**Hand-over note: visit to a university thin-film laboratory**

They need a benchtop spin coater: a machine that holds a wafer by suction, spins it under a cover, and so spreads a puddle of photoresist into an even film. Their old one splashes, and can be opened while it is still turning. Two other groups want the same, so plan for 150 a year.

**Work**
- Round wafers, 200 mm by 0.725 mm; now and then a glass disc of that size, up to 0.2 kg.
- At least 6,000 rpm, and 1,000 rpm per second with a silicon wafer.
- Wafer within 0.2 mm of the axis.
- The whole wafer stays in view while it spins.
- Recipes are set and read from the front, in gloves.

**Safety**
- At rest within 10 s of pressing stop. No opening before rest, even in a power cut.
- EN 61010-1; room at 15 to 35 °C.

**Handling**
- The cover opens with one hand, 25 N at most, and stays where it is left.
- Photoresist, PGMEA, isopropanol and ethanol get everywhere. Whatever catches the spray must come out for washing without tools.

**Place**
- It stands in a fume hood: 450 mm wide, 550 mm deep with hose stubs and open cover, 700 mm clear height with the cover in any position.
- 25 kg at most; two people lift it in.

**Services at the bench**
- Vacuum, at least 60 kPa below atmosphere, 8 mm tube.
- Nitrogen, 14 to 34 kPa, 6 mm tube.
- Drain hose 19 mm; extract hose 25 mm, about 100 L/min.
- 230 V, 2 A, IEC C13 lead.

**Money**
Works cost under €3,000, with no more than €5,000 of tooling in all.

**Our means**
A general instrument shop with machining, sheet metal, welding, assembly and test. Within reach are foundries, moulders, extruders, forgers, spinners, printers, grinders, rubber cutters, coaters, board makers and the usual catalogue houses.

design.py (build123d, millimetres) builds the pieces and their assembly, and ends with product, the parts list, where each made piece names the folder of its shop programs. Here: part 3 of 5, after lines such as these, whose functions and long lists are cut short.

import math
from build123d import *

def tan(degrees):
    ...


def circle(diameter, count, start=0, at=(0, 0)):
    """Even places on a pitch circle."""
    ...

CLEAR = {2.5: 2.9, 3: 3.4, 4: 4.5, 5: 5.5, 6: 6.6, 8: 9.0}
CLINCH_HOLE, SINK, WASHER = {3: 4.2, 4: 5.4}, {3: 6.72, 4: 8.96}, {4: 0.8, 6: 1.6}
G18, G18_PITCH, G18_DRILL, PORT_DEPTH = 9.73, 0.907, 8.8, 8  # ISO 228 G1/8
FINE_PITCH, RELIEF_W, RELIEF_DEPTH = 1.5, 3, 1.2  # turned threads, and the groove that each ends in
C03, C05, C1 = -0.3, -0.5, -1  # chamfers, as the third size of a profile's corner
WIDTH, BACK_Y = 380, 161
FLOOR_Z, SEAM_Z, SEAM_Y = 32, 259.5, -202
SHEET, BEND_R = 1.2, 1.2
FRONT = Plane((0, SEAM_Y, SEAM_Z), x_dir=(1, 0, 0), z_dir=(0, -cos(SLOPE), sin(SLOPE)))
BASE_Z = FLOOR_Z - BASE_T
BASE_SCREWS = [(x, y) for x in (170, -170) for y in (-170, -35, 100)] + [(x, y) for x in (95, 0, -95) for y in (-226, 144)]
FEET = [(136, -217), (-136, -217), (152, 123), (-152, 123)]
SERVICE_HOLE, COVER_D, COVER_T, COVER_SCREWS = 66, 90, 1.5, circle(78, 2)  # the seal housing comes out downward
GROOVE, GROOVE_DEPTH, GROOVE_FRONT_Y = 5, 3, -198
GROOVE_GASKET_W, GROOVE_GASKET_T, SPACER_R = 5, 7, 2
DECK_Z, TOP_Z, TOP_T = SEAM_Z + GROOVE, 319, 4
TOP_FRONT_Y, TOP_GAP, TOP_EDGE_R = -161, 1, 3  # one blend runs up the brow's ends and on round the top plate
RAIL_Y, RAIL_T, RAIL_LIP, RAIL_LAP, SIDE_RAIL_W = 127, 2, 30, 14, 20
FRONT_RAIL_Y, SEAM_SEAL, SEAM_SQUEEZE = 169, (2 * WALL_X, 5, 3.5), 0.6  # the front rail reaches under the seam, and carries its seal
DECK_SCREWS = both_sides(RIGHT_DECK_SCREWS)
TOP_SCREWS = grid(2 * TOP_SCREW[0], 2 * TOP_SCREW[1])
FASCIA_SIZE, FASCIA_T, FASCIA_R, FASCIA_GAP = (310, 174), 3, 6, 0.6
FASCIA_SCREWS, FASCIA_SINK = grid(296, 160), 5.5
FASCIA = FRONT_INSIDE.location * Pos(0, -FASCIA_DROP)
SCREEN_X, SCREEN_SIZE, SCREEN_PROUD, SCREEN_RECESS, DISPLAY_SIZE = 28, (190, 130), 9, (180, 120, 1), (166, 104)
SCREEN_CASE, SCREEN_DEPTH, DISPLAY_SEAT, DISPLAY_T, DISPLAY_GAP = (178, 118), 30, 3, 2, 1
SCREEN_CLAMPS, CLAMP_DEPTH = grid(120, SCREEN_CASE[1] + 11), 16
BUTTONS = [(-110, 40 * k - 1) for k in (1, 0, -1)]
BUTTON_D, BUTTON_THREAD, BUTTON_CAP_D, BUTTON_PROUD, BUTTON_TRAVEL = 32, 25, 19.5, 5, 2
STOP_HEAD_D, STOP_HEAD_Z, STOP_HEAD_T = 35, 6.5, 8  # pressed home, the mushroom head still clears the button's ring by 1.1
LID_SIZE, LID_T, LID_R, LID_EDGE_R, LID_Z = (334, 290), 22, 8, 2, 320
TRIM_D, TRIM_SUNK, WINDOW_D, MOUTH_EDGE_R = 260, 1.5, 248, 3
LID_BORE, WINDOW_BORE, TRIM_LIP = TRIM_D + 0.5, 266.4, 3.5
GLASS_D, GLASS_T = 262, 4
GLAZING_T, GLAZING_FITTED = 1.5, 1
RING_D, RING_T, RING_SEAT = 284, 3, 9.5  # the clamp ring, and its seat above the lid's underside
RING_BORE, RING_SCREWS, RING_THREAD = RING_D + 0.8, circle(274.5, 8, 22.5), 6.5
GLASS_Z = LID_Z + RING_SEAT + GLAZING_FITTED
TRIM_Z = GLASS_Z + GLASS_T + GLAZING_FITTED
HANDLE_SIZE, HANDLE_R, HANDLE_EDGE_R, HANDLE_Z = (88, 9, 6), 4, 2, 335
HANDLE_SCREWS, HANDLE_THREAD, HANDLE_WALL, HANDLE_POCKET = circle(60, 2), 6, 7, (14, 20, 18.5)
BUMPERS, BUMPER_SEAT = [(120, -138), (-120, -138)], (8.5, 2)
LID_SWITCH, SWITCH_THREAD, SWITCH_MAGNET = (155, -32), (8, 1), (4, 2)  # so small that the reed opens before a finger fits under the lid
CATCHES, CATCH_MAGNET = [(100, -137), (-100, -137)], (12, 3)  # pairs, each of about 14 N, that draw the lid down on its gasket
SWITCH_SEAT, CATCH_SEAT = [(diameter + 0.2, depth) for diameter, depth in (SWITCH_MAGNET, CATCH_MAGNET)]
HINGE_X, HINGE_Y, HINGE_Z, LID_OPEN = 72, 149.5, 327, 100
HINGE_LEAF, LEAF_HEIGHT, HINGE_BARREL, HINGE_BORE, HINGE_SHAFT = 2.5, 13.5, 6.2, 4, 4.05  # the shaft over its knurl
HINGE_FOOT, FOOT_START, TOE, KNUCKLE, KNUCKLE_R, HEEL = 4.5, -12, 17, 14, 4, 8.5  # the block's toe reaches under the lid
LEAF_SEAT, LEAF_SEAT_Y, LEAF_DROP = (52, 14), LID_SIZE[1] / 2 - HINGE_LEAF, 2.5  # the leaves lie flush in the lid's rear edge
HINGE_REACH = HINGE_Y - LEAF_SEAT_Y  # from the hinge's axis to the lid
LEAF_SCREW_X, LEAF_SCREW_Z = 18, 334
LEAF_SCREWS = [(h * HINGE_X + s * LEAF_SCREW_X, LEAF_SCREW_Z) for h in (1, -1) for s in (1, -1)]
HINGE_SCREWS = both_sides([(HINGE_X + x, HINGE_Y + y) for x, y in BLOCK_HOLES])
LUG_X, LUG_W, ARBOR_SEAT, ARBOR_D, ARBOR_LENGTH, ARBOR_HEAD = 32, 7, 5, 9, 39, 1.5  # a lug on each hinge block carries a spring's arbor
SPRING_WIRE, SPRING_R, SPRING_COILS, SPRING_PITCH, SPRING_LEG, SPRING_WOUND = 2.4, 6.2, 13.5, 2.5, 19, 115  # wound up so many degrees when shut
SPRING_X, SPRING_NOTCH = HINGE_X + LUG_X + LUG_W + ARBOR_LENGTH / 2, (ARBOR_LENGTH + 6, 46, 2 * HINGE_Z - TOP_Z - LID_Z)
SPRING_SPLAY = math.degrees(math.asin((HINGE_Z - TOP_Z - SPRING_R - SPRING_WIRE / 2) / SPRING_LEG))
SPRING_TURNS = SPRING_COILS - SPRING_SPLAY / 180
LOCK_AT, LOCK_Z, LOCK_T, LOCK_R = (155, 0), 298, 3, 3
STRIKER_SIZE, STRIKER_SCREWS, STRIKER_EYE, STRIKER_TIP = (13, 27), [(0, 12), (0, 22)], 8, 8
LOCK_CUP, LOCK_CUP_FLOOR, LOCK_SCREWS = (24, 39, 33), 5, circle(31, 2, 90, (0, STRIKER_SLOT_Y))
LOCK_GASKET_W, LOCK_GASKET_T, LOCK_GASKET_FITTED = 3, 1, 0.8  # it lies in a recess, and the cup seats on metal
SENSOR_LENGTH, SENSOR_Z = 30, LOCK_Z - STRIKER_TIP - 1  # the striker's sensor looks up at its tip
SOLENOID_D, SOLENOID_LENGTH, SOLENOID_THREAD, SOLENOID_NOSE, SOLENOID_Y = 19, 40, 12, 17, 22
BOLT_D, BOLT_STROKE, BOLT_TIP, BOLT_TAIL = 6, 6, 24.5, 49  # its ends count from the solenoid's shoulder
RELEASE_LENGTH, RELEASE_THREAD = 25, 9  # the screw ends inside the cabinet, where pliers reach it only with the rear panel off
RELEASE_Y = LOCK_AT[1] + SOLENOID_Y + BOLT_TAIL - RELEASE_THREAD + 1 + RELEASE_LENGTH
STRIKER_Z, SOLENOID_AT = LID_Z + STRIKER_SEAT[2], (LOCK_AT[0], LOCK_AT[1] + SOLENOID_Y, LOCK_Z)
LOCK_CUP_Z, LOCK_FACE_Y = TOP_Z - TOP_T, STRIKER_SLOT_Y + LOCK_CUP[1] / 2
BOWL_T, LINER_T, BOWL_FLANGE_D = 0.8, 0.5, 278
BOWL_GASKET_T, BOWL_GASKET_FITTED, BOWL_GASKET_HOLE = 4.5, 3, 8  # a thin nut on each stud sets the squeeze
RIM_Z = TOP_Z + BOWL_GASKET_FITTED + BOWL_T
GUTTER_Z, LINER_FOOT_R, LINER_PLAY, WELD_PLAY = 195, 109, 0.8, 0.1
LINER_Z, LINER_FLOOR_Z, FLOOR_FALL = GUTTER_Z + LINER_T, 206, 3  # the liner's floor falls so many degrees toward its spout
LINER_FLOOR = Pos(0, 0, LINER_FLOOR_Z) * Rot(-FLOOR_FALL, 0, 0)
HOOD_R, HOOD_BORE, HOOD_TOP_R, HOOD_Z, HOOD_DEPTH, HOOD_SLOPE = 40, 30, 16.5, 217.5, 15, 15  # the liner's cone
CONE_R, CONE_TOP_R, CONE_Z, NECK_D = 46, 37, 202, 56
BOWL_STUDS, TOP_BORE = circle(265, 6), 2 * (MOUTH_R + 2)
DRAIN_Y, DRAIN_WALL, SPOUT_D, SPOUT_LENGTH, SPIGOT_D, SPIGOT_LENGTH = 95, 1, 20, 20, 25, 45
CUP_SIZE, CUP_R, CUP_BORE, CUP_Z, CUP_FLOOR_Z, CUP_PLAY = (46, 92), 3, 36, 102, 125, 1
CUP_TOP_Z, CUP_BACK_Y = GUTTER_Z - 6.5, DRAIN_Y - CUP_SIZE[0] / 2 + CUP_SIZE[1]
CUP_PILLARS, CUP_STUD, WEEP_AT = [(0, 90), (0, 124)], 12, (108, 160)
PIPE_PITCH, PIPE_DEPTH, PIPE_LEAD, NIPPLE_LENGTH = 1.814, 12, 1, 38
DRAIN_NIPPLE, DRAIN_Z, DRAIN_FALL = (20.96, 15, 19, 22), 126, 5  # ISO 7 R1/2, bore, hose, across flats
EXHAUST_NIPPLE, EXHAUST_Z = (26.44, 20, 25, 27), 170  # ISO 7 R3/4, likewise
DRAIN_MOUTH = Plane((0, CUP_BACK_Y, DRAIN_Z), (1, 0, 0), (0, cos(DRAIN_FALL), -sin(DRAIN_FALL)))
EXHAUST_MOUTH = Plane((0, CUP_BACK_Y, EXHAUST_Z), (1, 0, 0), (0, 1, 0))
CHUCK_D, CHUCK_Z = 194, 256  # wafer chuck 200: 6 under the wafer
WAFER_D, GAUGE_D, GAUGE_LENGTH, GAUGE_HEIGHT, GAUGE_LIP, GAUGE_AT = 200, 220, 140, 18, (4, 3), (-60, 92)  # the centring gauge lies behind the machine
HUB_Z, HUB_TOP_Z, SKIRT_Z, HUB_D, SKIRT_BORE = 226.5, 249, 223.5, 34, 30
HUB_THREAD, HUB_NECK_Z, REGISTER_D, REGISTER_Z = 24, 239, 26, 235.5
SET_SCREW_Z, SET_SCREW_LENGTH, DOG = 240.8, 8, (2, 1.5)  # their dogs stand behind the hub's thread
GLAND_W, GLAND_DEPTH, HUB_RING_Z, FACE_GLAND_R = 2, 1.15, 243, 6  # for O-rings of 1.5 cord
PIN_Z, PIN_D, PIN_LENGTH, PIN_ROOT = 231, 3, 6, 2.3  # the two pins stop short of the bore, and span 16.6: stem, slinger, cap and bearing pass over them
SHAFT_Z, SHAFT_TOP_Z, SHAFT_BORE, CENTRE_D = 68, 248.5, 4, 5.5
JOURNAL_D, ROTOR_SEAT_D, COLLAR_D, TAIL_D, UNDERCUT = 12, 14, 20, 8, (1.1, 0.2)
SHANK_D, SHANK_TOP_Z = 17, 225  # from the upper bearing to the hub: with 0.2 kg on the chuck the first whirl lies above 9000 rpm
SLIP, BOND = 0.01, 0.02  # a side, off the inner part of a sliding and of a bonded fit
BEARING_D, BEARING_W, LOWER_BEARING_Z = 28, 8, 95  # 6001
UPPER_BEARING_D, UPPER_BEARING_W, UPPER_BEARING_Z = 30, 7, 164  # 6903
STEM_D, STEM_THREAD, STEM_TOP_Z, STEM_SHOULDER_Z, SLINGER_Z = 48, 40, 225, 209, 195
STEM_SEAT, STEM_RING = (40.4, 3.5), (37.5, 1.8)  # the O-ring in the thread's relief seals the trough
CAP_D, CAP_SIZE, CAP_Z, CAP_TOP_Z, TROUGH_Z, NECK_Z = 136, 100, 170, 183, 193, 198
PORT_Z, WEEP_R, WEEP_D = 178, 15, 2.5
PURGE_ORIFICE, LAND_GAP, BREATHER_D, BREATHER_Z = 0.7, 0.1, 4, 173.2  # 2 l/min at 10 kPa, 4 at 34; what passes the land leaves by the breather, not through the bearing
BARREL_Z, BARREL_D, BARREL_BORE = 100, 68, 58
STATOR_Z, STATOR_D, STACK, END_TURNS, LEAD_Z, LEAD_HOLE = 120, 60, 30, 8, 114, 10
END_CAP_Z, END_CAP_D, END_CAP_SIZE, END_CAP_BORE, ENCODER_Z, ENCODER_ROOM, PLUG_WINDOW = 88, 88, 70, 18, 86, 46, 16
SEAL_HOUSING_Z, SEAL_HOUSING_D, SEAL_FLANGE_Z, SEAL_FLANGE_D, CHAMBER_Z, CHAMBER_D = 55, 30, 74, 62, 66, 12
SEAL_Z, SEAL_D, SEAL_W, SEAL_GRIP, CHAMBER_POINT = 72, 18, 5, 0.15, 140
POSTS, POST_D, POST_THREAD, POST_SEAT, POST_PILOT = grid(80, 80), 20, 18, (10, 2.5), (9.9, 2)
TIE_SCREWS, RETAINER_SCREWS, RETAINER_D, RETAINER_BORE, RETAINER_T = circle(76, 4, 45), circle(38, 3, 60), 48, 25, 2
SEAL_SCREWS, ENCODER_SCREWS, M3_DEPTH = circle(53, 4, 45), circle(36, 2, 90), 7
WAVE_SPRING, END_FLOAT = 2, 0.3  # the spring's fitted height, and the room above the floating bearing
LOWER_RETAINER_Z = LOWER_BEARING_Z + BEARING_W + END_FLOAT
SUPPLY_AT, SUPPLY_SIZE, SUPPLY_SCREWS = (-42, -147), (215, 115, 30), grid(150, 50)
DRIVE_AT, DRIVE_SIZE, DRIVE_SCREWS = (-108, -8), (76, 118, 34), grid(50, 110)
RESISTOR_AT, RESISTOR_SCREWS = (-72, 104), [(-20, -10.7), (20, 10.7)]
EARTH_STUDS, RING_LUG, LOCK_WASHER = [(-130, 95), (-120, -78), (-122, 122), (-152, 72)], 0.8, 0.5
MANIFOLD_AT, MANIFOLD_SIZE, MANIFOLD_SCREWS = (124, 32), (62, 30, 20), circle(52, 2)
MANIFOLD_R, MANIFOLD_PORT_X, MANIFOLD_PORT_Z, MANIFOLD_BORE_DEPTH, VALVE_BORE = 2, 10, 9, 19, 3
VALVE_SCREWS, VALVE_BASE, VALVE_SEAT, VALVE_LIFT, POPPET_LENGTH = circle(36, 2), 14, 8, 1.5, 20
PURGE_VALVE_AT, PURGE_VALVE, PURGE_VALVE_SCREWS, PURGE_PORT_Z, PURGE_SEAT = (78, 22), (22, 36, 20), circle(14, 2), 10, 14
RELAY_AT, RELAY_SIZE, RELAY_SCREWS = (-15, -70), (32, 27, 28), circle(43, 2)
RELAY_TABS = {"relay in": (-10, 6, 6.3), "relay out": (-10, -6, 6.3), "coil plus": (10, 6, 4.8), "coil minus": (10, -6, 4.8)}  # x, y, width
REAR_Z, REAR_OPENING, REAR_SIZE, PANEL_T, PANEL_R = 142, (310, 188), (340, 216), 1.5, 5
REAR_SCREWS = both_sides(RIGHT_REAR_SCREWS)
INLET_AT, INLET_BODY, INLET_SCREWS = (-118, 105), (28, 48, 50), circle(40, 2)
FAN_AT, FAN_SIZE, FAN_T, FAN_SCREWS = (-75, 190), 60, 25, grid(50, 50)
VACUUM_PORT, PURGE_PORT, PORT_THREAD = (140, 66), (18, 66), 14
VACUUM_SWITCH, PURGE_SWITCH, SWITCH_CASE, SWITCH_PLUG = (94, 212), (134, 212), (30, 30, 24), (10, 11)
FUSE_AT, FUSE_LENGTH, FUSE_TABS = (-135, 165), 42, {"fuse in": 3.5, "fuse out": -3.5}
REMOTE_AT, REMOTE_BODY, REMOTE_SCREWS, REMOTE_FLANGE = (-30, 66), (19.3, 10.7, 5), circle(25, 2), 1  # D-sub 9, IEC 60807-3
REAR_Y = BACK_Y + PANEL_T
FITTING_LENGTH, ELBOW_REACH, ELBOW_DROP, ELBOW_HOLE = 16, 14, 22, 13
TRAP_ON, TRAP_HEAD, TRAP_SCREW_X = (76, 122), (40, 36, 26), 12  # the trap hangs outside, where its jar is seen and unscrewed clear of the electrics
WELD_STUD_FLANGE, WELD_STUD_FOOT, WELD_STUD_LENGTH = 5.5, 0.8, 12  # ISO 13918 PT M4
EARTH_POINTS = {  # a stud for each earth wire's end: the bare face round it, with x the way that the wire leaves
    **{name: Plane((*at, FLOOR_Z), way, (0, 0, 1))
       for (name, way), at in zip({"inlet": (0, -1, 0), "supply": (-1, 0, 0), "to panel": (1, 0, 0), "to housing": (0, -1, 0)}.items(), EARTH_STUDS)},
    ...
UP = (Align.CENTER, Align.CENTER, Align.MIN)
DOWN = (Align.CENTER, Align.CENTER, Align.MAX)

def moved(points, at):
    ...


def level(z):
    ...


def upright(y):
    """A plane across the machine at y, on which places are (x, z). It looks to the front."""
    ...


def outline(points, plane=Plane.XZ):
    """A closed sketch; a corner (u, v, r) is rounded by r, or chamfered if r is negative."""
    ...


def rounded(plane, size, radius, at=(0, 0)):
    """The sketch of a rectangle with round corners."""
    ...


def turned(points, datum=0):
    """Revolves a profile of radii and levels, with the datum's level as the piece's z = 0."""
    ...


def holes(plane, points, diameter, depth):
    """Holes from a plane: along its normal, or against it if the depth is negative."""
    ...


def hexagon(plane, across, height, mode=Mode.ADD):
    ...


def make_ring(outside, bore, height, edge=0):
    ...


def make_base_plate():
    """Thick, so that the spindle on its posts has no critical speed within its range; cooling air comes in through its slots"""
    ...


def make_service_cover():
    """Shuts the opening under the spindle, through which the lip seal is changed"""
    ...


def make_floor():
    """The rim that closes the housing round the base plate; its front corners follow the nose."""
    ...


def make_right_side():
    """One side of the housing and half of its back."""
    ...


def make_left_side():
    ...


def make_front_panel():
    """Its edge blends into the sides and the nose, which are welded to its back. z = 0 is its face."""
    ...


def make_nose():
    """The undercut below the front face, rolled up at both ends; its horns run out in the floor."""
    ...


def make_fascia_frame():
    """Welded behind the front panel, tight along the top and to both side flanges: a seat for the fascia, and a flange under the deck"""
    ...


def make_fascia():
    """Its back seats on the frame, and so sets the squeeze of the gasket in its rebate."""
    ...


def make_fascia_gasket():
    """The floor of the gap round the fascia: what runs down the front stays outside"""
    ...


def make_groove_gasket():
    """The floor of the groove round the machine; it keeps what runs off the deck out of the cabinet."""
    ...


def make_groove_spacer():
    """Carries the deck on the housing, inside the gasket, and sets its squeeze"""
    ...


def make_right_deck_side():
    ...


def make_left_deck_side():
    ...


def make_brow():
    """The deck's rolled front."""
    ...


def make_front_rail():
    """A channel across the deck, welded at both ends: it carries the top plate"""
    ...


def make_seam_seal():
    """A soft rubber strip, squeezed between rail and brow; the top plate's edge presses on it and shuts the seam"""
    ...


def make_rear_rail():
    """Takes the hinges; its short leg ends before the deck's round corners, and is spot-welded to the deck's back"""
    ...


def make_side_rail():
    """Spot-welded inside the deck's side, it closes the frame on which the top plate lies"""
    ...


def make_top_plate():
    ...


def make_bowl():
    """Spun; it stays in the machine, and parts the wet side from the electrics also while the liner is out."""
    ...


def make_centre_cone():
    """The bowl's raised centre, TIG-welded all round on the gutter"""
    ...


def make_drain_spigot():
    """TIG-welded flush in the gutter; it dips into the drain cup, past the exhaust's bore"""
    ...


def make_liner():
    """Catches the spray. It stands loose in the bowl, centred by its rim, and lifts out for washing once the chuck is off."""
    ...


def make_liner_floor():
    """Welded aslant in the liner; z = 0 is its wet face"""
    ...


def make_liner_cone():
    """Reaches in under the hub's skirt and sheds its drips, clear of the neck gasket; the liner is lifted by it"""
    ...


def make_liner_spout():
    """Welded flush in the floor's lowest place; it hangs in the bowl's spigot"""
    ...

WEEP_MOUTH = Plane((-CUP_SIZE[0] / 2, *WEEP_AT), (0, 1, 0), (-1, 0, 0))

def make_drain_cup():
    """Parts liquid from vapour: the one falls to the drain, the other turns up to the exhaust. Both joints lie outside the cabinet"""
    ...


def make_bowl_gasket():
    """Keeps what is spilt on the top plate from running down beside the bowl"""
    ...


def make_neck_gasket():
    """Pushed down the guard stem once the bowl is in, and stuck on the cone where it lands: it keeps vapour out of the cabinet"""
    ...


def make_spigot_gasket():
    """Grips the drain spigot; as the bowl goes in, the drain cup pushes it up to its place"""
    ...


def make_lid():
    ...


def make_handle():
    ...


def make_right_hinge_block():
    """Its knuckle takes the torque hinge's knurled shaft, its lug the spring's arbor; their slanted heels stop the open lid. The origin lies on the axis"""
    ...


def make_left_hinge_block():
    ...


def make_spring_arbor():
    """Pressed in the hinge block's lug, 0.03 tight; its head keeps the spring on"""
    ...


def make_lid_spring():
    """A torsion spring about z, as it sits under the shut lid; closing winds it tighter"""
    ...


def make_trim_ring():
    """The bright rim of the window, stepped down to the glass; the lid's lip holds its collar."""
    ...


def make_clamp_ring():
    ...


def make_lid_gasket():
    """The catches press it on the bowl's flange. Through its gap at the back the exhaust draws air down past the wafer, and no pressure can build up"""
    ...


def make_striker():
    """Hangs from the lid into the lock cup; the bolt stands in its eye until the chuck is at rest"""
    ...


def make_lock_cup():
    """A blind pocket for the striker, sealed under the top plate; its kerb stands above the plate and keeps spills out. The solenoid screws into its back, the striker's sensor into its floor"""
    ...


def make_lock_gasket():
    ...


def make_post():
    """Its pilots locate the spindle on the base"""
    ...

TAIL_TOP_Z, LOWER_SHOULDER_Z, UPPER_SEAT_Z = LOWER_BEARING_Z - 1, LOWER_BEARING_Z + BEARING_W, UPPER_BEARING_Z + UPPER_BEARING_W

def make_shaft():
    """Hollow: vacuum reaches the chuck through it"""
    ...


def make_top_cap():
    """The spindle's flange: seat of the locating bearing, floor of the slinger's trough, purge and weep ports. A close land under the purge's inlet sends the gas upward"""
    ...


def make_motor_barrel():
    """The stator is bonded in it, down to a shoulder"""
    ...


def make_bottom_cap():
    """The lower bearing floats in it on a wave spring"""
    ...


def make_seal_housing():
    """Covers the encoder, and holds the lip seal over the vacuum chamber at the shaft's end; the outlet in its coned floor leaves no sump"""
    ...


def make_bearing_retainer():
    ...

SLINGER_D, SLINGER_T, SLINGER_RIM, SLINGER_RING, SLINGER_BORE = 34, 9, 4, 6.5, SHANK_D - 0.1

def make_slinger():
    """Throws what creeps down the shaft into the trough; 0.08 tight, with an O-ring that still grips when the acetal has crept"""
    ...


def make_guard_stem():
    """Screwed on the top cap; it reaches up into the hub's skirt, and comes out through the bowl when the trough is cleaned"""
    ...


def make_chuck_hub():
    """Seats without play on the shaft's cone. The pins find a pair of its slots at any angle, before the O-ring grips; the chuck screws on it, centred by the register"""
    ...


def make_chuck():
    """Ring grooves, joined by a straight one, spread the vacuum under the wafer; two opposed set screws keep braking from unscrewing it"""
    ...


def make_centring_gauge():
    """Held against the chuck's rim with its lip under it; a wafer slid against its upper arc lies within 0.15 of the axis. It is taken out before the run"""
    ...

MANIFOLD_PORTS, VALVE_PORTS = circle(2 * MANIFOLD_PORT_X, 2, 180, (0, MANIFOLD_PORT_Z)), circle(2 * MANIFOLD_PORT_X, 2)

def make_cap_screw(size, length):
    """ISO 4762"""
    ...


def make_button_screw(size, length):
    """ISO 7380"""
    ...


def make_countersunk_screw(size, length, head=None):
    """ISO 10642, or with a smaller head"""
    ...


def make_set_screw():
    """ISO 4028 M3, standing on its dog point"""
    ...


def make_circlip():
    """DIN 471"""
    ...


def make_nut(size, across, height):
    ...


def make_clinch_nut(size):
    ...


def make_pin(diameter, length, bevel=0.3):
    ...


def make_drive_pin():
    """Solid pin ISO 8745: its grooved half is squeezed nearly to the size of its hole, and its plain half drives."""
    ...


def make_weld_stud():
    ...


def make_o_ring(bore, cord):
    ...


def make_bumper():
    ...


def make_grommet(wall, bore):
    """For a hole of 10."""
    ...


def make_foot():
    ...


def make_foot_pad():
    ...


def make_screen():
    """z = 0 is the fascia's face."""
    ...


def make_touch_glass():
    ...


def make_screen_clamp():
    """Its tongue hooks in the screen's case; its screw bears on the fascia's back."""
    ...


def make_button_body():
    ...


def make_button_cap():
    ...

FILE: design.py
def make_stop_cap():
    """Its mushroom head is found by a hurried glove"""
    r, head, top = BUTTON_CAP_D / 2, STOP_HEAD_D / 2, STOP_HEAD_Z + STOP_HEAD_T
    with BuildPart() as part:
        turned([(0, -4), (r + 1, -4), (r + 1, -2), (r, -2), (r, STOP_HEAD_Z), (head, STOP_HEAD_Z, 1), (head, top, 4), (0, top)])
    return part.part


def make_right_hinge_leaf():
    """Flag and friction barrel of the torque hinge; the origin lies on the axis, in the middle of the block."""
    with BuildPart() as part:
        with Locations((0, -HINGE_REACH, -LEAF_DROP)):
            Box(2 * LEAF_SCREW_X + 11, HINGE_LEAF, LEAF_HEIGHT, align=(Align.CENTER, Align.MIN, Align.MIN))
        with BuildSketch(Plane.YZ.offset(-1.5 * KNUCKLE)):
            Rectangle(HINGE_REACH, 2 * LEAF_DROP, align=(Align.MAX, Align.CENTER))
            Circle(HINGE_BARREL / 2)
            Circle(HINGE_SHAFT / 2, mode=Mode.SUBTRACT)
        extrude(amount=KNUCKLE - 0.2)
        holes(upright(-HINGE_REACH), circle(2 * LEAF_SCREW_X, 2, at=(0, LEAF_SCREW_Z - HINGE_Z)), CLEAR[4], -HINGE_LEAF)
    return part.part


def make_left_hinge_leaf():
    with BuildPart() as part:
        mirror(make_right_hinge_leaf(), Plane.YZ)
    return part.part


ARMATURE_D, ARMATURE_Z, ARMATURE_TOP_Z = 8, -28, -10


def make_solenoid():
    """z = 0 is the shoulder behind its threaded nose. Its spring, the bolt's key and wiper and the contact lie inside"""
    nose, guide, bore, stop = SOLENOID_THREAD / 2, BOLT_D / 2 + 0.05, ARMATURE_D / 2 + 0.05, ARMATURE_Z - BOLT_STROKE
    with BuildPart() as part:
        turned([(guide, -SOLENOID_LENGTH), (SOLENOID_D / 2, -SOLENOID_LENGTH, C1), (SOLENOID_D / 2, 0, C05), (nose, 0), (nose, SOLENOID_NOSE, C05),
                (guide, SOLENOID_NOSE), (guide, ARMATURE_TOP_Z), (bore, ARMATURE_TOP_Z), (bore, stop), (guide, stop)])
    return part.part


def make_lock_bolt():
    """As its spring holds it, locked. The closing lid pushes it back by its bevel; its tail takes the release screw."""
    r = BOLT_D / 2
    with BuildPart() as part:
        turned([(0, -BOLT_TAIL), (r, -BOLT_TAIL), (r, ARMATURE_Z), (ARMATURE_D / 2, ARMATURE_Z), (ARMATURE_D / 2, ARMATURE_TOP_Z), (r, ARMATURE_TOP_Z),
                (r, BOLT_TIP), (0, BOLT_TIP)])
        split(bisect_by=Plane((0, 1 - r, BOLT_TIP), z_dir=(0, 1, 1)), keep=Keep.BOTTOM)
        holes(level(-BOLT_TAIL), [(0, 0)], 4, RELEASE_THREAD)
    return part.part


def make_window():
    return make_pin(GLASS_D, GLASS_T)


def make_window_gasket():
    """A U-channel strip round the glass's edge"""
    lip, edge, back = WINDOW_D / 2 + 0.5, GLASS_D / 2, WINDOW_BORE / 2
    with BuildPart() as part:
        turned([(lip, 0), (lip, -GLAZING_T), (back, -GLAZING_T), (back, GLASS_T + GLAZING_T), (lip, GLASS_T + GLAZING_T), (lip, GLASS_T), (edge, GLASS_T), (edge, 0)])
    return part.part


def make_nipple(size, bore, hose, across):
    """A hose nipple; its taper thread points to -z, and seals before the hexagon seats."""
    r = hose / 2
    with BuildPart() as part:
        turned([(0, -PIPE_DEPTH), (size / 2, -PIPE_DEPTH, C05), (size / 2, 4), (r, 4), (r, NIPPLE_LENGTH - 6), (r + 0.4, NIPPLE_LENGTH - 5),
                (r + 0.4, NIPPLE_LENGTH - 4), (r - 0.5, NIPPLE_LENGTH), (0, NIPPLE_LENGTH)])
        hexagon(level(4), across, 7)
        Hole(bore / 2)
    return part.part


def make_stator():
    r = STATOR_D / 2 - BOND
    with BuildPart() as part:
        turned([(15.5, 0), (17, 0), (17, -END_TURNS, 3), (26, -END_TURNS, 3), (26, 0), (r, 0, C03), (r, STACK, C03), (26, STACK),
                (26, STACK + END_TURNS, 3), (17, STACK + END_TURNS, 3), (17, STACK), (15.5, STACK)])
    return part.part


def make_encoder():
    """Hangs under z = 0; its socket looks to -x."""
    with BuildPart() as part:
        Cylinder(14, 8, align=DOWN)
        with BuildSketch():
            SlotOverall(43, 8, rotation=90)
        extrude(amount=-2)
        with Locations((-16, 0)):
            Box(10, 14, 8, align=DOWN)
        holes(Plane.XY, [(0, 0)], 13.4, -8)
        holes(Plane.XY, ENCODER_SCREWS, CLEAR[3], -2)
    return part.part


def make_lip_seal():
    """Its thin lip is stretched over the shaft."""
    r, bore = SEAL_D / 2, TAIL_D / 2 - SEAL_GRIP
    with BuildPart() as part:
        turned([(bore + 1, 0), (r, 0, C03), (r, SEAL_W), (r - 1.5, SEAL_W), (r - 1.5, 1.5), (bore + 1.6, 1.5), (bore + 0.8, SEAL_W - 0.5), (bore, SEAL_W - 0.5), (bore, 3)])
    return part.part


def make_fitting(thread, bore):
    """Straight, push-in for tube of 6; its thread points to -z."""
    with BuildPart() as part:
        turned([(0, -6), (thread / 2, -6), (thread / 2, 0), (5.5, 0), (5.5, FITTING_LENGTH - 3), (4, FITTING_LENGTH - 3), (4, FITTING_LENGTH - 1.5),
                (5.5, FITTING_LENGTH - 1.5), (5.5, FITTING_LENGTH), (0, FITTING_LENGTH)])
        hexagon(Plane.XY, 12, 7)
        Hole(bore / 2)
    return part.part


def make_swivel(*branches):
    """An elbow, push-in for tube of 6; its thread points to -z and its mouth to -y. The way of a further branch makes it a tee."""
    mouths = [Plane((0, 0, ELBOW_REACH), z_dir=way) for way in ((0, -1, 0), *branches)]
    with BuildPart() as part:
        Cylinder(G18 / 2, 6, align=DOWN)
        hexagon(Plane.XY, 13, 5)
        Cylinder(6, ELBOW_REACH + 6, align=UP)
        with Locations(*mouths):
            Cylinder(5.5, ELBOW_DROP, align=UP)
        holes(level(-6), [(0, 0)], 5, ELBOW_REACH + 9)
        for mouth in mouths:
            holes(mouth, [(0, 0)], 4, ELBOW_DROP)
    return part.part


PORT_OUT, PORT_IN = 10, 22


def make_port(tube):
    """A bulkhead union: this tube outside, tube of 6 inside."""
    with BuildPart() as part:
        turned([(0, -PORT_IN), (5.5, -PORT_IN), (5.5, -16), (PORT_THREAD / 2, -16), (PORT_THREAD / 2, 0), (tube / 2 + 3, 6), (tube / 2 + 3, PORT_OUT), (0, PORT_OUT)])
        hexagon(Plane.XY, 17, 6)
        Hole(2)
        holes(level(PORT_OUT), [(0, 0)], tube, -17)
    return part.part


def make_trap_head():
    """Air comes in at -x, drops its liquid from a nozzle that ends above the full jar's level, and leaves from the jar's top at +x."""
    length, depth, height = TRAP_HEAD
    with BuildPart() as part:
        Box(*TRAP_HEAD)
        fillet(part.edges().filter_by(Axis.Z), 3)
        holes(level(-height / 2), [(0, 0)], 30, 6)
        Cylinder(4, height / 2 + 3, align=DOWN)
        for side, reach in ((-1, length / 2 + 2), (1, length / 2 - 7)):
            holes(Plane.YZ.offset(side * length / 2), [(0, 0)], G18, -side * 7)
            holes(Plane.YZ.offset(side * length / 2), [(0, 0)], 6, -side * reach)
        holes(Plane.XY, [(0, 0), (9.5, 0)], 4.5, -30)
        holes(upright(-depth / 2), circle(2 * TRAP_SCREW_X, 2), 4, -8)
    return part.part


def make_trap_jar():
    with BuildPart() as part:
        turned([(0, -50), (17, -50, 6), (17, 0), (15, 0), (15, 6), (13, 6), (13, -2), (14.5, -5), (14.5, -47.5, 4), (0, -47.5)])
    return part.part


VALVE_HEIGHT = VALVE_BASE + 30


def make_valve():
    """3/2, latching: a pulse on one coil lifts the poppet against the vent in the core, one on the other drops it on the pump's seat. Without current it stays where it is."""
    with BuildPart() as part:
        Box(44, 22, VALVE_BASE, align=UP)
        Box(24, 22, VALVE_HEIGHT, align=UP)
        holes(level(VALVE_SEAT), [(0, 0)], 12, POPPET_LENGTH + VALVE_LIFT)
        holes(level(2.5), [(0, 0)], VALVE_BORE, VALVE_HEIGHT)
        for side, height in ((1, 4.5), (-1, 10.5)):
            holes(Plane.XY, [(side * MANIFOLD_PORT_X, 0)], 7, GLAND_DEPTH)
            holes(Plane.XY, [(side * MANIFOLD_PORT_X, 0)], VALVE_BORE, height + 2)
            holes(Plane.YZ, [(0, height)], VALVE_BORE + 0.2, side * MANIFOLD_PORT_X)
        holes(Plane.XY, VALVE_SCREWS, CLEAR[3], VALVE_BASE)
    return part.part


def make_purge_valve():
    """2/2, normally closed: gas comes in at +y, and leaves at -y while the coil lifts the poppet."""
    width, length, _ = PURGE_VALVE
    with BuildPart() as part:
        Box(*PURGE_VALVE, align=UP)
        Box(width, width, VALVE_HEIGHT, align=UP)
        holes(level(PURGE_SEAT), [(0, 0)], 12, POPPET_LENGTH + VALVE_LIFT)
        for side, y in ((1, 4.4), (-1, 0)):
            holes(upright(side * length / 2), [(0, PURGE_PORT_Z)], G18, side * PORT_DEPTH)
            holes(upright(side * length / 2), [(0, PURGE_PORT_Z)], VALVE_BORE + 0.2, side * length / 2 - y)
            holes(level(PURGE_SEAT), [(0, y)], VALVE_BORE, PURGE_PORT_Z - PURGE_SEAT - 2)
        holes(Plane.XY, PURGE_VALVE_SCREWS, 4, 6)
    return part.part


def make_poppet():
    with BuildPart() as part:
        Cylinder(5.95, POPPET_LENGTH, align=UP)
        holes(Plane.XY, circle(10, 2), 4.5, POPPET_LENGTH)
    return part.part


def make_pressure_switch():
    """Snaps into the rear panel, where its display is read and its keys set it; the port lies in its back."""
    width, _, depth = SWITCH_CASE
    with BuildPart() as part:
        extrude(rounded(Plane.XY, (35, 35), 2), 7)
        fillet(part.edges().group_by(Axis.Z)[-1], 1)
        extrude(rounded(Plane.XY, SWITCH_CASE, 1), -depth)
        extrude(rounded(level(7), (26, 14), 1, (0, 5)), -0.6, mode=Mode.SUBTRACT)
        with Locations((0, -9, 7)), GridLocations(9, 0, 3, 1):
            Cylinder(2.5, 1, align=UP)
        for side in (1, -1):
            extrude(outline([(side * width / 2, -PANEL_T), (side * (width / 2 + 0.9), -PANEL_T), (side * width / 2, -8)]), 5, both=True)
        holes(level(-depth), [(0, 0)], G18, PORT_DEPTH)
    return part.part


TAB_LENGTH, SOLDER_CUP, REMOTE_PITCH, REMOTE_ROW, PILLAR_STUD, PILLAR_FLOOR = 8, 3, 2.77, 1.42, 6, 1.5

def make_fuse_holder():
    """Its slotted cap comes out with the fuse."""
    neck = PORT_THREAD / 2
    with BuildPart() as part:
        turned([(0, -FUSE_LENGTH), (neck - 0.7, -FUSE_LENGTH), (neck - 0.7, -12), (neck, -12), (neck, 0), (9, 0), (9, 3, C05), (6.5, 3), (6.5, 8, 1), (0, 8)])
        with Locations((0, 0, 8)):
            Box(10, 1.2, 1.5, align=DOWN, mode=Mode.SUBTRACT)
        with Locations(*[(0, rise, -FUSE_LENGTH) for rise in FUSE_TABS.values()]):
            Box(6.3, 0.8, TAB_LENGTH, align=DOWN)
    return part.part


def make_remote_socket():
    contacts = [(REMOTE_PITCH * (k - (count - 1) / 2), rise) for count, rise in ((5, REMOTE_ROW), (4, -REMOTE_ROW)) for k in range(count)]
    with BuildPart() as part:
        extrude(rounded(Plane.XY, (31, 12.5), 1), REMOTE_FLANGE)
        extrude(outline([(-7.2, -3.9, 2.4), (7.2, -3.9, 2.4), (8.6, 3.9, 2.4), (-8.6, 3.9, 2.4)], Plane.XY), 7)
        extrude(rounded(Plane.XY, REMOTE_BODY, 2), -REMOTE_BODY[2])
        with Locations(level(-REMOTE_BODY[2])), Locations(*contacts):
            Cylinder(0.7, SOLDER_CUP, align=DOWN)
        holes(level(7), contacts, 1.1, -5)
        holes(Plane.XY, REMOTE_SCREWS, 3.1, REMOTE_FLANGE)
    return part.part


def make_pillar(size, across, height, stud=PILLAR_STUD):
    """Hexagonal, with a male thread below and a female one above."""
    with BuildPart() as part:
        hexagon(Plane.XY, across, height)
        Cylinder(size / 2, stud, align=DOWN)
        holes(level(height), [(0, 0)], size, -min(height - PILLAR_FLOOR, 3 * size))
    return part.part


TERMINAL_PITCH, TERMINAL_Z = 9.5, 16


def make_supply():
    """Its nine screw terminals lie on a step at -x."""
    length, width, height = SUPPLY_SIZE
    with BuildPart() as part:
        Box(*SUPPLY_SIZE, align=UP)
        with Locations((7 - length / 2, 0, TERMINAL_Z)):
            Box(14, width - 4, height, align=UP, mode=Mode.SUBTRACT)
            with GridLocations(0, TERMINAL_PITCH, 1, 10):
                Box(14, 1, 7, align=UP)
        with BuildSketch(level(height)), Locations((60, 10)):  # the grille of its own fan
            for radius in (28, 21, 14):
                Circle(radius)
                Circle(radius - 4, mode=Mode.SUBTRACT)
        extrude(amount=-2, mode=Mode.SUBTRACT)
        holes(Plane.XY, SUPPLY_SCREWS, 4, 5)
    return part.part


DRIVE_SOCKETS = {"supply": (-24, -30, 12), "brake": (-24, 30, 12), "motor": (22, 20, 22), "encoder": (22, -10, 16), "control": (22, -36, 18)}  # x, y, length


def make_drive():
    width, length, height = DRIVE_SIZE
    with BuildPart() as part:
        Box(width, length, 4, align=UP)
        Box(width, length - 18, height, align=UP)
        for x, y, size in DRIVE_SOCKETS.values():
            with Locations((x, y, height)):
                Box(9, size, 3, align=UP)
        holes(Plane.XY, DRIVE_SCREWS, CLEAR[4], 4)
    return part.part


def make_relay():
    with BuildPart() as part:
        Box(*RELAY_SIZE, align=UP)
        Box(RELAY_SIZE[0] + 18, 12, 2, align=UP)
        for x, y, width in RELAY_TABS.values():
            with Locations((x, y, RELAY_SIZE[2])):
                Box(width, 0.8, TAB_LENGTH, align=UP)
        holes(Plane.XY, RELAY_SCREWS, CLEAR[3], 2)
    return part.part


def make_resistor():
    with BuildPart() as part:
        Box(50, 29, 2, align=UP)
        Box(50, 15, 16, align=UP)
        with Locations((0, 0, 16)), GridLocations(0, 3.5, 1, 3):
            Box(50, 1.5, 2, align=DOWN, mode=Mode.SUBTRACT)
        with Locations((0, 0, 8)):
            Cylinder(1.2, 70, rotation=(0, 90, 0))
        holes(Plane.XY, RESISTOR_SCREWS, CLEAR[3], 2)
    return part.part


INLET_TABS = {"L": (-8, -8), "N": (8, -8), "PE": (0, -18)}


def make_inlet():
    """IEC 60320 C14 below, then the fuse drawer and the rocker; its filter lies behind the panel."""
    with BuildPart() as part:
        with BuildSketch():
            RectangleRounded(48, 56, 5)
        extrude(amount=3)
        with BuildSketch():
            RectangleRounded(*INLET_BODY[:2], 1)
        extrude(amount=-INLET_BODY[2])
        extrude(outline([(-12.2, -22), (12.2, -22), (12.2, -10.5), (7.5, -5.7), (-7.5, -5.7), (-12.2, -10.5)], level(3)), -17, mode=Mode.SUBTRACT)
        with Locations((-7, -16, -14), (7, -16, -14), (0, -12, -14)):
            Box(2, 4, 14, align=UP)
        with Locations((0, 2, 3)):
            Box(24, 9, 1.5, align=UP)
        with Locations((0, 16, 3)):
            Box(19, 12, 6, rotation=(0, 10, 0))
        with Locations(level(-INLET_BODY[2])), Locations(*INLET_TABS.values()):
            Box(4.8, 0.8, TAB_LENGTH, align=DOWN)
        holes(Plane.XY, INLET_SCREWS, CLEAR[3], 3)
    return part.part


def make_fan_frame():
    with BuildPart() as part:
        with BuildSketch():
            RectangleRounded(FAN_SIZE, FAN_SIZE, 4)
            Circle(FAN_SIZE / 2 - 1.5, mode=Mode.SUBTRACT)
        extrude(amount=FAN_T)
        for angle in (45, -45):
            Box(FAN_SIZE, 3, 3, rotation=(0, 0, angle), align=UP)
        Cylinder(13, 3, align=UP)
        Cylinder(4, FAN_T - 5, align=UP)
        holes(Plane.XY, FAN_SCREWS, CLEAR[4], FAN_T)
    return part.part


def make_fan_rotor():
    with BuildPart() as part:
        turned([(4.05, 4), (13, 4), (13, FAN_T - 2, 2), (0, FAN_T - 2), (0, FAN_T - 5), (4.05, FAN_T - 5)])
        with PolarLocations(19, 7), Locations((0, 0, FAN_T / 2 + 1)):
            Box(15.5, 1.2, 17, rotation=(35, 0, 0))
    return part.part


# ---------------------------------------------------------------- assembly
# Gaskets and O-rings have their free size, and reach into what squeezes them
FLIP, TO_BACK, TO_FRONT, TO_RIGHT, TO_LEFT = Rot(180, 0, 0), Rot(-90, 0, 180), Rot(90, 0, 0), Rot(0, 90, 90), Rot(0, -90, -90)


def laid(points, z, piece, turn=Rot()):
    """Copies at places (x, y) on a level."""
    return [Pos(x, y, z) * turn * piece for x, y in points]


def stood(points, y, piece, turn):
    """Copies at places (x, z) on an upright plane."""
    return [Pos(x, y, z) * turn * piece for x, z in points]


def on_fascia(points, height, piece, turn=Rot()):
    """Copies at places on the fascia, at a height over its back."""
    return [FASCIA * Pos(x, y, height) * turn * piece for x, y in points]


def welded_studs(*names):
    """Copies under those earth points."""
    return [EARTH_POINTS[name].offset(-WELD_STUD_FOOT).location * make_weld_stud() for name in names]


if __name__ == "__main__":
    clinch_3, clinch_4, nut_4, washer_4 = make_clinch_nut(3), make_clinch_nut(4), make_nut(4, 7, 3.2), make_ring(9, 4.3, WASHER[4])
    button_3x8, button_4x8, button_4x10, button_4x14 = [make_button_screw(*size) for size in ((3, 8), (4, 8), (4, 10), (4, 14))]
    clamps, valve_z = moved(SCREEN_CLAMPS, (SCREEN_X, 0)), FLOOR_Z + MANIFOLD_SIZE[2]
    manifold_ports, switch_back = moved(MANIFOLD_PORTS, (MANIFOLD_AT[0], FLOOR_Z)), REAR_Y - SWITCH_CASE[2]
    magnet, washer_6, sensor, sensor_nut = make_pin(*CATCH_MAGNET, 0.2), make_ring(12, 6.4, WASHER[6]), make_pin(SWITCH_THREAD[0], SENSOR_LENGTH), make_nut(8, 13, 4)
    purge_in, purge_out = [Vector(*PURGE_VALVE_AT, FLOOR_Z) + (0, side * PURGE_VALVE[1] / 2, PURGE_PORT_Z) for side in (1, -1)]
    lock_washer, screw_6x25, spout_z = make_ring(8, 4.3, LOCK_WASHER), make_cap_screw(6, 25), LINER_FLOOR_Z - DRAIN_Y * tan(FLOOR_FALL)
    outboard = [Pos(side * HINGE_X, HINGE_Y, HINGE_Z) * turn for side, turn in ((1, TO_RIGHT), (-1, TO_LEFT))]
    spring_seats = [Pos(side * SPRING_X - SPRING_TURNS * SPRING_PITCH / 2, HINGE_Y, HINGE_Z) * Rot(0, 90, SPRING_SPLAY) for side in (1, -1)]

    assembly = Compound(children=[
        Pos(0, 0, BASE_Z) * make_base_plate(),  # Base plate-1
        *laid(FEET, 0, make_foot()),  # Foot
        *laid(FEET, 0, make_foot_pad()),  # Foot pad
        *laid(FEET, BASE_Z, make_nut(8, 13, 4), FLIP),  # Foot lock nut
        Pos(0, 0, FLOOR_Z) * make_floor(),  # Floor-1
        make_right_side(),  # Right side-1
        make_left_side(),  # Left side-1
        make_nose(),  # Nose-1
        FRONT.location * make_front_panel(),  # Front panel-1
        make_fascia_frame(),  # Fascia frame-1
        *laid(BASE_SCREWS, FLOOR_Z + SHEET, clinch_4),  # Floor nut
        *laid(DECK_SCREWS, SEAM_Z - SHEET, clinch_4, FLIP),  # Flange nut
        *stood(REAR_SCREWS, BACK_Y - SHEET, clinch_4, TO_FRONT),  # Back nut
        *on_fascia(FASCIA_SCREWS, -SHEET, clinch_3, FLIP),  # Fascia nut
        *laid(BASE_SCREWS, BASE_Z, button_4x14, FLIP),  # Base screw
        Pos(0, 0, BASE_Z - COVER_T) * make_service_cover(),  # Service cover-1
        *laid(COVER_SCREWS, BASE_Z - COVER_T, button_4x8, FLIP),  # Cover screw

        FASCIA * make_fascia(),  # Fascia-1
        FASCIA * make_fascia_gasket(),  # Fascia gasket-1
        *on_fascia(FASCIA_SCREWS, FASCIA_T, make_countersunk_screw(3, 8, FASCIA_SINK)),  # Fascia screw
        FASCIA * Pos(SCREEN_X, 0, FASCIA_T) * make_screen(),  # Touch screen-1
        FASCIA * Pos(SCREEN_X, 0, FASCIA_T + SCREEN_PROUD - DISPLAY_SEAT) * make_touch_glass(),  # Touch glass-1
        *[FASCIA * Pos(x, y, FASCIA_T - CLAMP_DEPTH) * Rot(0, 0, 180 * (y < 0)) * make_screen_clamp() for x, y in clamps],  # Screen clamp
        *on_fascia(clamps, -25, make_cap_screw(4, 25), FLIP),  # Screen screw
        *on_fascia(BUTTONS[:2], FASCIA_T, make_button_body()),  # Button body
        *on_fascia(BUTTONS[:2], FASCIA_T, make_button_cap()),  # Button cap
        *on_fascia(BUTTONS[2:], FASCIA_T, make_button_body()),  # Stop button body
        *on_fascia(BUTTONS[2:], FASCIA_T, make_stop_cap()),  # Stop button cap
        *on_fascia(BUTTONS, 0, make_nut(BUTTON_THREAD, 29, 3), FLIP),  # Button nut

        Pos(0, 0, SEAM_Z) * make_groove_spacer(),  # Groove spacer-1
        Pos(0, 0, SEAM_Z + (GROOVE - GROOVE_GASKET_T) / 2) * make_groove_gasket(),  # Groove gasket-1
        make_right_deck_side(),  # Right deck side-1
        make_left_deck_side(),  # Left deck side-1
        make_brow(),  # Brow-1
        Pos(0, 0, TOP_Z - TOP_T) * Rot(0, 0, 180) * make_front_rail(),  # Front rail-1
        Pos(0, 0, TOP_Z - TOP_T) * make_rear_rail(),  # Rear rail-1
        *[Pos(0, 0, TOP_Z - TOP_T) * Rot(0, 0, turn) * make_side_rail() for turn in (0, 180)],  # Side rail
        *laid(TOP_SCREWS + HINGE_SCREWS, TOP_Z - TOP_T - RAIL_T, clinch_4, FLIP),  # Rail nut
        *laid(DECK_SCREWS, DECK_Z + SHEET, washer_4),  # Deck washer
        *laid(DECK_SCREWS, DECK_Z + SHEET + WASHER[4], make_cap_screw(4, 12)),  # Deck screw
        Pos(0, TOP_FRONT_Y + SEAM_SQUEEZE, TOP_Z - TOP_T) * make_seam_seal(),  # Seam seal-1
        Pos(0, 0, TOP_Z - TOP_T) * make_top_plate(),  # Top plate-1
        *laid(TOP_SCREWS, TOP_Z, make_countersunk_screw(4, 10)),  # Top screw
        Pos(*LID_SWITCH, TOP_Z) * FLIP * sensor,  # Lid switch-1
        Pos(*LID_SWITCH, TOP_Z - TOP_T) * FLIP * sensor_nut,  # Lid switch nut-1

        Pos(0, 0, GUTTER_Z) * make_bowl(),  # Bowl-1
        Pos(0, 0, GUTTER_Z) * make_centre_cone(),  # Centre cone-1
        Pos(0, DRAIN_Y, GUTTER_Z - SPIGOT_LENGTH) * make_drain_spigot(),  # Drain spigot-1
        *laid(BOWL_STUDS, RIM_Z - BOWL_T, make_weld_stud(), FLIP),  # Bowl stud
        *welded_studs("bowl"),  # Bowl stud
        *laid(BOWL_STUDS, TOP_Z, make_nut(4, 7, 2.2)),  # Stop nut
        Pos(0, 0, RIM_Z - BOWL_T / 2 - BOWL_GASKET_T) * make_bowl_gasket(),  # Bowl gasket-1
        *laid(BOWL_STUDS, TOP_Z - TOP_T, lock_washer, FLIP),  # Bowl washer
        *laid(BOWL_STUDS, TOP_Z - TOP_T - LOCK_WASHER, nut_4, FLIP),  # Bowl nut
        Pos(0, 0, CONE_Z) * make_neck_gasket(),  # Neck gasket-1
        Pos(0, DRAIN_Y, CUP_TOP_Z) * make_spigot_gasket(),  # Spigot gasket-1
        Pos(0, 0, LINER_Z) * make_liner(),  # Liner-1
        LINER_FLOOR * make_liner_floor(),  # Liner floor-1
        Pos(0, 0, HOOD_Z) * make_liner_cone(),  # Liner cone-1
        Pos(0, DRAIN_Y, spout_z) * make_liner_spout(),  # Liner spout-1
        make_drain_cup(),  # Drain cup-1
        *laid(CUP_PILLARS, CUP_Z, make_pillar(6, 10, CUP_Z - FLOOR_Z, CUP_STUD), FLIP),  # Cup pillar
        *laid(CUP_PILLARS, BASE_Z, screw_6x25, FLIP),  # Cup screw
        DRAIN_MOUTH.location * make_nipple(*DRAIN_NIPPLE),  # Drain nipple-1
        EXHAUST_MOUTH.location * make_nipple(*EXHAUST_NIPPLE),  # Exhaust nipple-1

        Pos(0, 0, LID_Z) * make_lid(),  # Lid-1
        Pos(0, -LID_SIZE[1] / 2, HANDLE_Z) * make_handle(),  # Handle-1
        *stood(moved(HANDLE_SCREWS, (0, HANDLE_Z)), HANDLE_WALL - LID_SIZE[1] / 2, make_cap_screw(3, 12), TO_BACK),  # Handle screw
        Pos(0, 0, TRIM_Z) * make_trim_ring(),  # Trim ring-1
        Pos(0, 0, GLASS_Z) * make_window_gasket(),  # Window gasket-1
        Pos(0, 0, GLASS_Z) * make_window(),  # Window-1
        Pos(0, 0, LID_Z + RING_SEAT - RING_T) * make_clamp_ring(),  # Clamp ring-1
        *laid(RING_SCREWS, LID_Z + RING_SEAT - RING_T, make_countersunk_screw(3, 8), FLIP),  # Ring screw
        Pos(0, 0, RIM_Z) * make_lid_gasket(),  # Lid gasket-1
        *laid(BUMPERS, TOP_Z + 3, make_bumper()),  # Bumper
        Pos(*LID_SWITCH, LID_Z) * make_pin(*SWITCH_MAGNET, 0.2),  # Switch magnet-1
        *laid(CATCHES, LID_Z, magnet),  # Lid magnet
        *laid(CATCHES, TOP_Z - CATCH_SEAT[1], magnet),  # Catch magnet
        Pos(HINGE_X, HINGE_Y, HINGE_Z) * make_right_hinge_block(),  # Right hinge block-1
        Pos(-HINGE_X, HINGE_Y, HINGE_Z) * make_left_hinge_block(),  # Left hinge block-1
        *[axis * Pos(0, 0, -1.5 * KNUCKLE) * make_pin(HINGE_SHAFT, 2 * KNUCKLE) for axis in outboard],  # Hinge shaft
        *[axis * Pos(0, 0, LUG_X + LUG_W) * make_spring_arbor() for axis in outboard],  # Spring arbor
        *[seat * make_lid_spring() for seat in spring_seats],  # Lid spring
        Pos(HINGE_X, HINGE_Y, HINGE_Z) * make_right_hinge_leaf(),  # Right hinge leaf-1
        Pos(-HINGE_X, HINGE_Y, HINGE_Z) * make_left_hinge_leaf(),  # Left hinge leaf-1
        *stood(LEAF_SCREWS, LEAF_SEAT_Y + HINGE_LEAF, button_4x10, TO_BACK),  # Leaf screw
        *laid(HINGE_SCREWS, TOP_Z + HINGE_FOOT, button_4x14),  # Hinge screw
        Pos(*LOCK_AT, STRIKER_Z) * make_striker(),  # Striker-1
        *laid(moved(STRIKER_SCREWS, LOCK_AT), STRIKER_Z - LOCK_T, button_3x8, FLIP),  # Striker screw
        Pos(*LOCK_AT, LOCK_CUP_Z) * make_lock_cup(),  # Lock cup-1
        Pos(*LOCK_AT, LOCK_CUP_Z - (LOCK_GASKET_T + LOCK_GASKET_FITTED) / 2) * make_lock_gasket(),  # Lock gasket-1
        *laid(moved(LOCK_SCREWS, LOCK_AT), TOP_Z, make_countersunk_screw(3, 10)),  # Lock screw
        Pos(*SOLENOID_AT) * TO_FRONT * make_solenoid(),  # Lock solenoid-1
        Pos(*SOLENOID_AT) * TO_FRONT * make_lock_bolt(),  # Lock bolt-1
        Pos(*SOLENOID_AT) * Pos(0, LOCK_FACE_Y - SOLENOID_Y, 0) * TO_BACK * make_nut(SOLENOID_THREAD, 15, 4),  # Solenoid nut-1
        Pos(LOCK_AT[0], RELEASE_Y, LOCK_Z) * TO_BACK * make_cap_screw(4, RELEASE_LENGTH),  # Release screw-1
        Pos(*LOCK_AT, SENSOR_Z) * FLIP * sensor,  # Striker sensor-1
        Pos(*LOCK_AT, LOCK_CUP_Z - LOCK_CUP[2]) * FLIP * sensor_nut,  # Sensor nut-1

        *laid(POSTS, FLOOR_Z, make_post()),  # Post
        *laid(POSTS, BASE_Z, washer_6, FLIP),  # Post washer
        *laid(POSTS, BASE_Z - WASHER[6], screw_6x25, FLIP),  # Post screw
        *laid(POSTS, CAP_TOP_Z, washer_6),  # Post washer
        *laid(POSTS, CAP_TOP_Z + WASHER[6], screw_6x25),  # Spindle screw
        Pos(0, 0, CAP_Z) * make_top_cap(),  # Top cap-1
        Pos(0, 0, BARREL_Z) * make_motor_barrel(),  # Motor barrel-1
        Pos(0, 0, END_CAP_Z) * make_bottom_cap(),  # Bottom cap-1
        *laid(TIE_SCREWS, END_CAP_Z, make_cap_screw(4, 90), FLIP),  # Tie screw
        Pos(0, 0, SHAFT_Z) * make_shaft(),  # Shaft-1
        Pos(0, 0, STATOR_Z) * make_stator(),  # Motor stator-1
        Pos(0, 0, STATOR_Z) * make_ring(30, ROTOR_SEAT_D, STACK, 0.3),  # Motor rotor-1
        Pos(0.5 - BARREL_BORE / 2, 0, LEAD_Z) * TO_LEFT * make_grommet(5.5, 6.5),  # Motor grommet-1
        Pos(0, 0, UPPER_BEARING_Z) * make_ring(UPPER_BEARING_D, 21.8, UPPER_BEARING_W, 0.3),  # Upper bearing outer ring-1
        Pos(0, 0, UPPER_BEARING_Z) * make_ring(21.2, SHANK_D, UPPER_BEARING_W, 0.3),  # Upper bearing inner ring-1
        Pos(0, 0, LOWER_BEARING_Z) * make_ring(BEARING_D, 17.7, BEARING_W, 0.3),  # Bearing outer ring-1
        Pos(0, 0, LOWER_BEARING_Z) * make_ring(17.1, JOURNAL_D, BEARING_W, 0.3),  # Bearing inner ring-1
        Pos(0, 0, UPPER_SEAT_Z) * make_circlip(),  # Circlip-1
        Pos(0, 0, UPPER_BEARING_Z - RETAINER_T) * make_bearing_retainer(),  # Bearing retainer-1
        *laid(RETAINER_SCREWS, UPPER_BEARING_Z - RETAINER_T, button_3x8, FLIP),  # Retainer screw
        Pos(0, 0, LOWER_RETAINER_Z) * make_bearing_retainer(),  # Bearing retainer-2
        *laid(RETAINER_SCREWS, LOWER_RETAINER_Z + RETAINER_T, button_3x8),  # Retainer screw
        Pos(0, 0, LOWER_BEARING_Z - WAVE_SPRING) * make_ring(27.5, 22, WAVE_SPRING),  # Wave spring-1
        Pos(0, 0, ENCODER_Z) * make_encoder(),  # Encoder-1
        Pos(0, 0, ENCODER_Z - 8) * make_ring(13, TAIL_D + 0.04, 7.5),  # Encoder hub-1
        *laid(ENCODER_SCREWS, ENCODER_Z - 2, button_3x8, FLIP),  # Encoder screw
        Pos(0, 0, END_CAP_Z) * make_seal_housing(),  # Seal housing-1
        Pos(0, 0, SEAL_Z) * make_lip_seal(),  # Lip seal-1
        *laid(SEAL_SCREWS, SEAL_FLANGE_Z, make_cap_screw(3, 20), FLIP),  # Seal housing screw
        Pos(0, 0, SLINGER_Z) * make_slinger(),  # Slinger-1
        Pos(0, 0, SLINGER_Z + SLINGER_RING) * make_o_ring(SHANK_D, 1.5),  # Slinger O-ring-1
        Pos(0, 0, CAP_TOP_Z + RELIEF_W / 2) * make_o_ring(*STEM_RING),  # Stem O-ring-1
        Pos(0, 0, CAP_TOP_Z) * make_guard_stem(),  # Guard stem-1
        *[Pos(0, 0, PIN_Z) * turn * Pos(0, 0, PIN_ROOT) * make_drive_pin() for turn in (TO_RIGHT, TO_LEFT)],  # Drive pin

        Pos(0, 0, HUB_Z) * make_chuck_hub(),  # Chuck hub-1
        Pos(0, 0, HUB_RING_Z) * make_o_ring(10, 1.5),  # Shaft O-ring-1
        Pos(0, 0, HUB_TOP_Z - GLAND_DEPTH / 2) * make_o_ring(2 * FACE_GLAND_R, 1.5),  # Chuck O-ring-1
        Pos(0, 0, CHUCK_Z) * make_chuck(),  # Chuck-1
        Pos(*GAUGE_AT) * make_centring_gauge(),  # Centring gauge-1
        *[Pos(0, 0, SET_SCREW_Z) * turn * Pos(0, 0, HUB_THREAD / 2 - RELIEF_DEPTH) * make_set_screw() for turn in (TO_RIGHT, TO_LEFT)],  # Chuck screw

        Pos(0, 0, SEAL_HOUSING_Z) * FLIP * make_swivel(),  # Vacuum elbow-1
        *stood(manifold_ports, MANIFOLD_AT[1] + MANIFOLD_SIZE[1] / 2, make_fitting(G18, 4), TO_BACK),  # Vacuum fitting
        Pos(CAP_SIZE / 2, 0, PORT_Z) * TO_RIGHT * make_fitting(6, PURGE_ORIFICE),  # Purge fitting-1
        Pos(-CAP_SIZE / 2, 0, PORT_Z) * TO_LEFT * make_fitting(6, 3),  # Small fitting-1
        WEEP_MOUTH.location * make_fitting(6, 3),  # Small fitting-2
